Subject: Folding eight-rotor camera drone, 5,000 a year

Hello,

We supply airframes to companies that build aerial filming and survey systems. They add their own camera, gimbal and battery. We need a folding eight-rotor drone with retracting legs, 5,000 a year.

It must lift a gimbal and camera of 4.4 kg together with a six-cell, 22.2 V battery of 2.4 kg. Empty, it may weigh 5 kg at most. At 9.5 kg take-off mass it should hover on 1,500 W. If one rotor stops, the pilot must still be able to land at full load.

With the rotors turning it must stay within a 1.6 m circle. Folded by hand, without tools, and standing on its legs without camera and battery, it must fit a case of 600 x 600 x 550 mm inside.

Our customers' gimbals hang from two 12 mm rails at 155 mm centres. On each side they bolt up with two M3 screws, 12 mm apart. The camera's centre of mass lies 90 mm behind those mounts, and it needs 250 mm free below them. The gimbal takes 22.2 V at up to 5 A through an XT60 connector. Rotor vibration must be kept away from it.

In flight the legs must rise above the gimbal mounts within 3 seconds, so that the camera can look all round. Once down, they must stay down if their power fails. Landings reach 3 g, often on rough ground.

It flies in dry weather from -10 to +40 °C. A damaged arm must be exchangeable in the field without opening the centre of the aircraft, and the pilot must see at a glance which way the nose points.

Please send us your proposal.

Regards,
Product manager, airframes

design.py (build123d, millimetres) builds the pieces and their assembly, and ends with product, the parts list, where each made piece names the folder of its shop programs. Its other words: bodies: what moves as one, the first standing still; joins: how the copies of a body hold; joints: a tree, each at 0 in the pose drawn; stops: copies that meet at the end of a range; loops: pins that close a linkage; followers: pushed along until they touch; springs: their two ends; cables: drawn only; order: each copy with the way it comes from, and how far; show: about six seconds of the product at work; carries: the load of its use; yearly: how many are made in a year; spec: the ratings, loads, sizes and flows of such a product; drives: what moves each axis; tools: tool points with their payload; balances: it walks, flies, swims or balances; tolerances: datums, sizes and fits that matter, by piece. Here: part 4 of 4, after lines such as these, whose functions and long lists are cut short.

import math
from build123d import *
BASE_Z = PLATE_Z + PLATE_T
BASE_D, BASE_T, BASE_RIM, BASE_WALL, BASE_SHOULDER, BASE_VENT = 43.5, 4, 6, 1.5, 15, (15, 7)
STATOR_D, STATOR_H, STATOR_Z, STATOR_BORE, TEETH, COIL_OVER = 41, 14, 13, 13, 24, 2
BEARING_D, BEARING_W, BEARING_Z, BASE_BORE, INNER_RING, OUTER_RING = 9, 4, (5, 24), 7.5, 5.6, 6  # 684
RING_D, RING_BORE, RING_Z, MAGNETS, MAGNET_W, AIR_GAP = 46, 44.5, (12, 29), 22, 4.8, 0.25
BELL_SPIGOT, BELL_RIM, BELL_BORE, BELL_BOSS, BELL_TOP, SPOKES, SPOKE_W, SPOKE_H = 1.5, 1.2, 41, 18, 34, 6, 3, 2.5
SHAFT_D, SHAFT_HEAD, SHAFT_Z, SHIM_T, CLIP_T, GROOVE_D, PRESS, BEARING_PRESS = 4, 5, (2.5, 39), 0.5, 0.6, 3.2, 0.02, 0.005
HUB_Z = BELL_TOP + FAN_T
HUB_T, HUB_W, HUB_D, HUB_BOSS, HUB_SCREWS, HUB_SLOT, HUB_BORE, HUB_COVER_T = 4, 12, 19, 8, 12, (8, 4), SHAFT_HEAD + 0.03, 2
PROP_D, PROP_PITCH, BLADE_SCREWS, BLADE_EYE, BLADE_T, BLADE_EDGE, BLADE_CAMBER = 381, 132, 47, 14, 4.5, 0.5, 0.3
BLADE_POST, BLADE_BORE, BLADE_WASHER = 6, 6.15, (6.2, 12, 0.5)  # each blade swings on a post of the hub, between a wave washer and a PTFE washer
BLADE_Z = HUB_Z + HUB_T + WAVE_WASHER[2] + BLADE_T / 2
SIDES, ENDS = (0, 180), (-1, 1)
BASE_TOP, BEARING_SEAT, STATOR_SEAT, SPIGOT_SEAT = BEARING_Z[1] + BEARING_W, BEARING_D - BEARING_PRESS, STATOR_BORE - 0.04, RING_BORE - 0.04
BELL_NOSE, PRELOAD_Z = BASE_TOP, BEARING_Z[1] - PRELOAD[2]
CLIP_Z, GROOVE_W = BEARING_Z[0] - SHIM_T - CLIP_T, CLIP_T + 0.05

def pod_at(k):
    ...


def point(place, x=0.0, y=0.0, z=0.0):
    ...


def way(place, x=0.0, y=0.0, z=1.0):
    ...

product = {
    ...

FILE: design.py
    "tolerances": {"Motor base": {"general": "ISO 2768-mK", "datums": [[0, BASE_D / 2 - 2, BASE_Z], [STATOR_SEAT / 2, 0, STATOR_Z + 5]],
                                  "features": [{"at": [BEARING_SEAT / 2, 0, BEARING_Z[0] + BEARING_W / 2], "size": "JS6"}, {"at": [BEARING_D / 2, 0, BEARING_Z[1] + BEARING_W / 2], "size": "H6"},
                                               {"at": [STATOR_SEAT / 2, 0, STATOR_Z + 5], "size": "h7"},
                                               *[{"at": [(BEARING_SEAT + BASE_BORE) / 4, 0, z], "place": 0.05} for z in (BEARING_Z[0] + BEARING_W, PRELOAD_Z)]]},
                   "Motor bell": {"general": "ISO 2768-mK", "datums": [[BELL_BOSS / 2 - 2, 0, BELL_TOP], [(SHAFT_D - PRESS) / 2, 0, BELL_TOP - 3]],
                                  "features": [{"at": [(SHAFT_D - PRESS) / 2, 0, BELL_TOP - 3], "size": "H7"}, {"at": [SPIGOT_SEAT / 2, 0, RING_Z[1] - 0.6], "size": "h7", "position": 0.04},
                                               {"at": [(SHAFT_D + INNER_RING) / 4, 0, BELL_NOSE], "place": 0.05}]},
                   "Motor shaft": {"general": "ISO 2768-fH", "datums": [[SHAFT_HEAD / 2 - 0.1, 0, BELL_TOP], [SHAFT_D / 2, 0, STATOR_Z]],
                                   "features": [{"at": [SHAFT_D / 2, 0, STATOR_Z], "size": "h5"}, {"at": [SHAFT_HEAD / 2, 0, BELL_TOP + 2], "size": "h6"},
                                                {"at": [GROOVE_D / 2, 0, CLIP_Z + GROOVE_W / 2], "size": "h11"}, {"at": [(SHAFT_D + GROOVE_D) / 4, 0, CLIP_Z], "place": 0.05}]},
                   "Propeller hub": {"general": "ISO 2768-mK", "datums": [[HUB_D / 2, 4, HUB_Z], [HUB_BORE / 2, 0, HUB_Z + 2]],
                                     "features": [{"at": [HUB_BORE / 2, 0, HUB_Z + 2], "size": "H7"}, *[{"at": [end * (BLADE_SCREWS + BLADE_POST) / 2, 0, BLADE_Z], "size": "h8", "position": 0.04} for end in ENDS]]}},
    "spec": {"grams": 4200, "volts": 22.2, "watts": 1500, "celsius": [-10, 40], "rpm": 8880,
             "loads": [{"on": "Motor plate-1", "newtons": 25, "way": way(pod_at(0)), "at": point(pod_at(0), z=BASE_Z)}, {"joint": "fold 1", "newton_metres": 9.5}]},
}
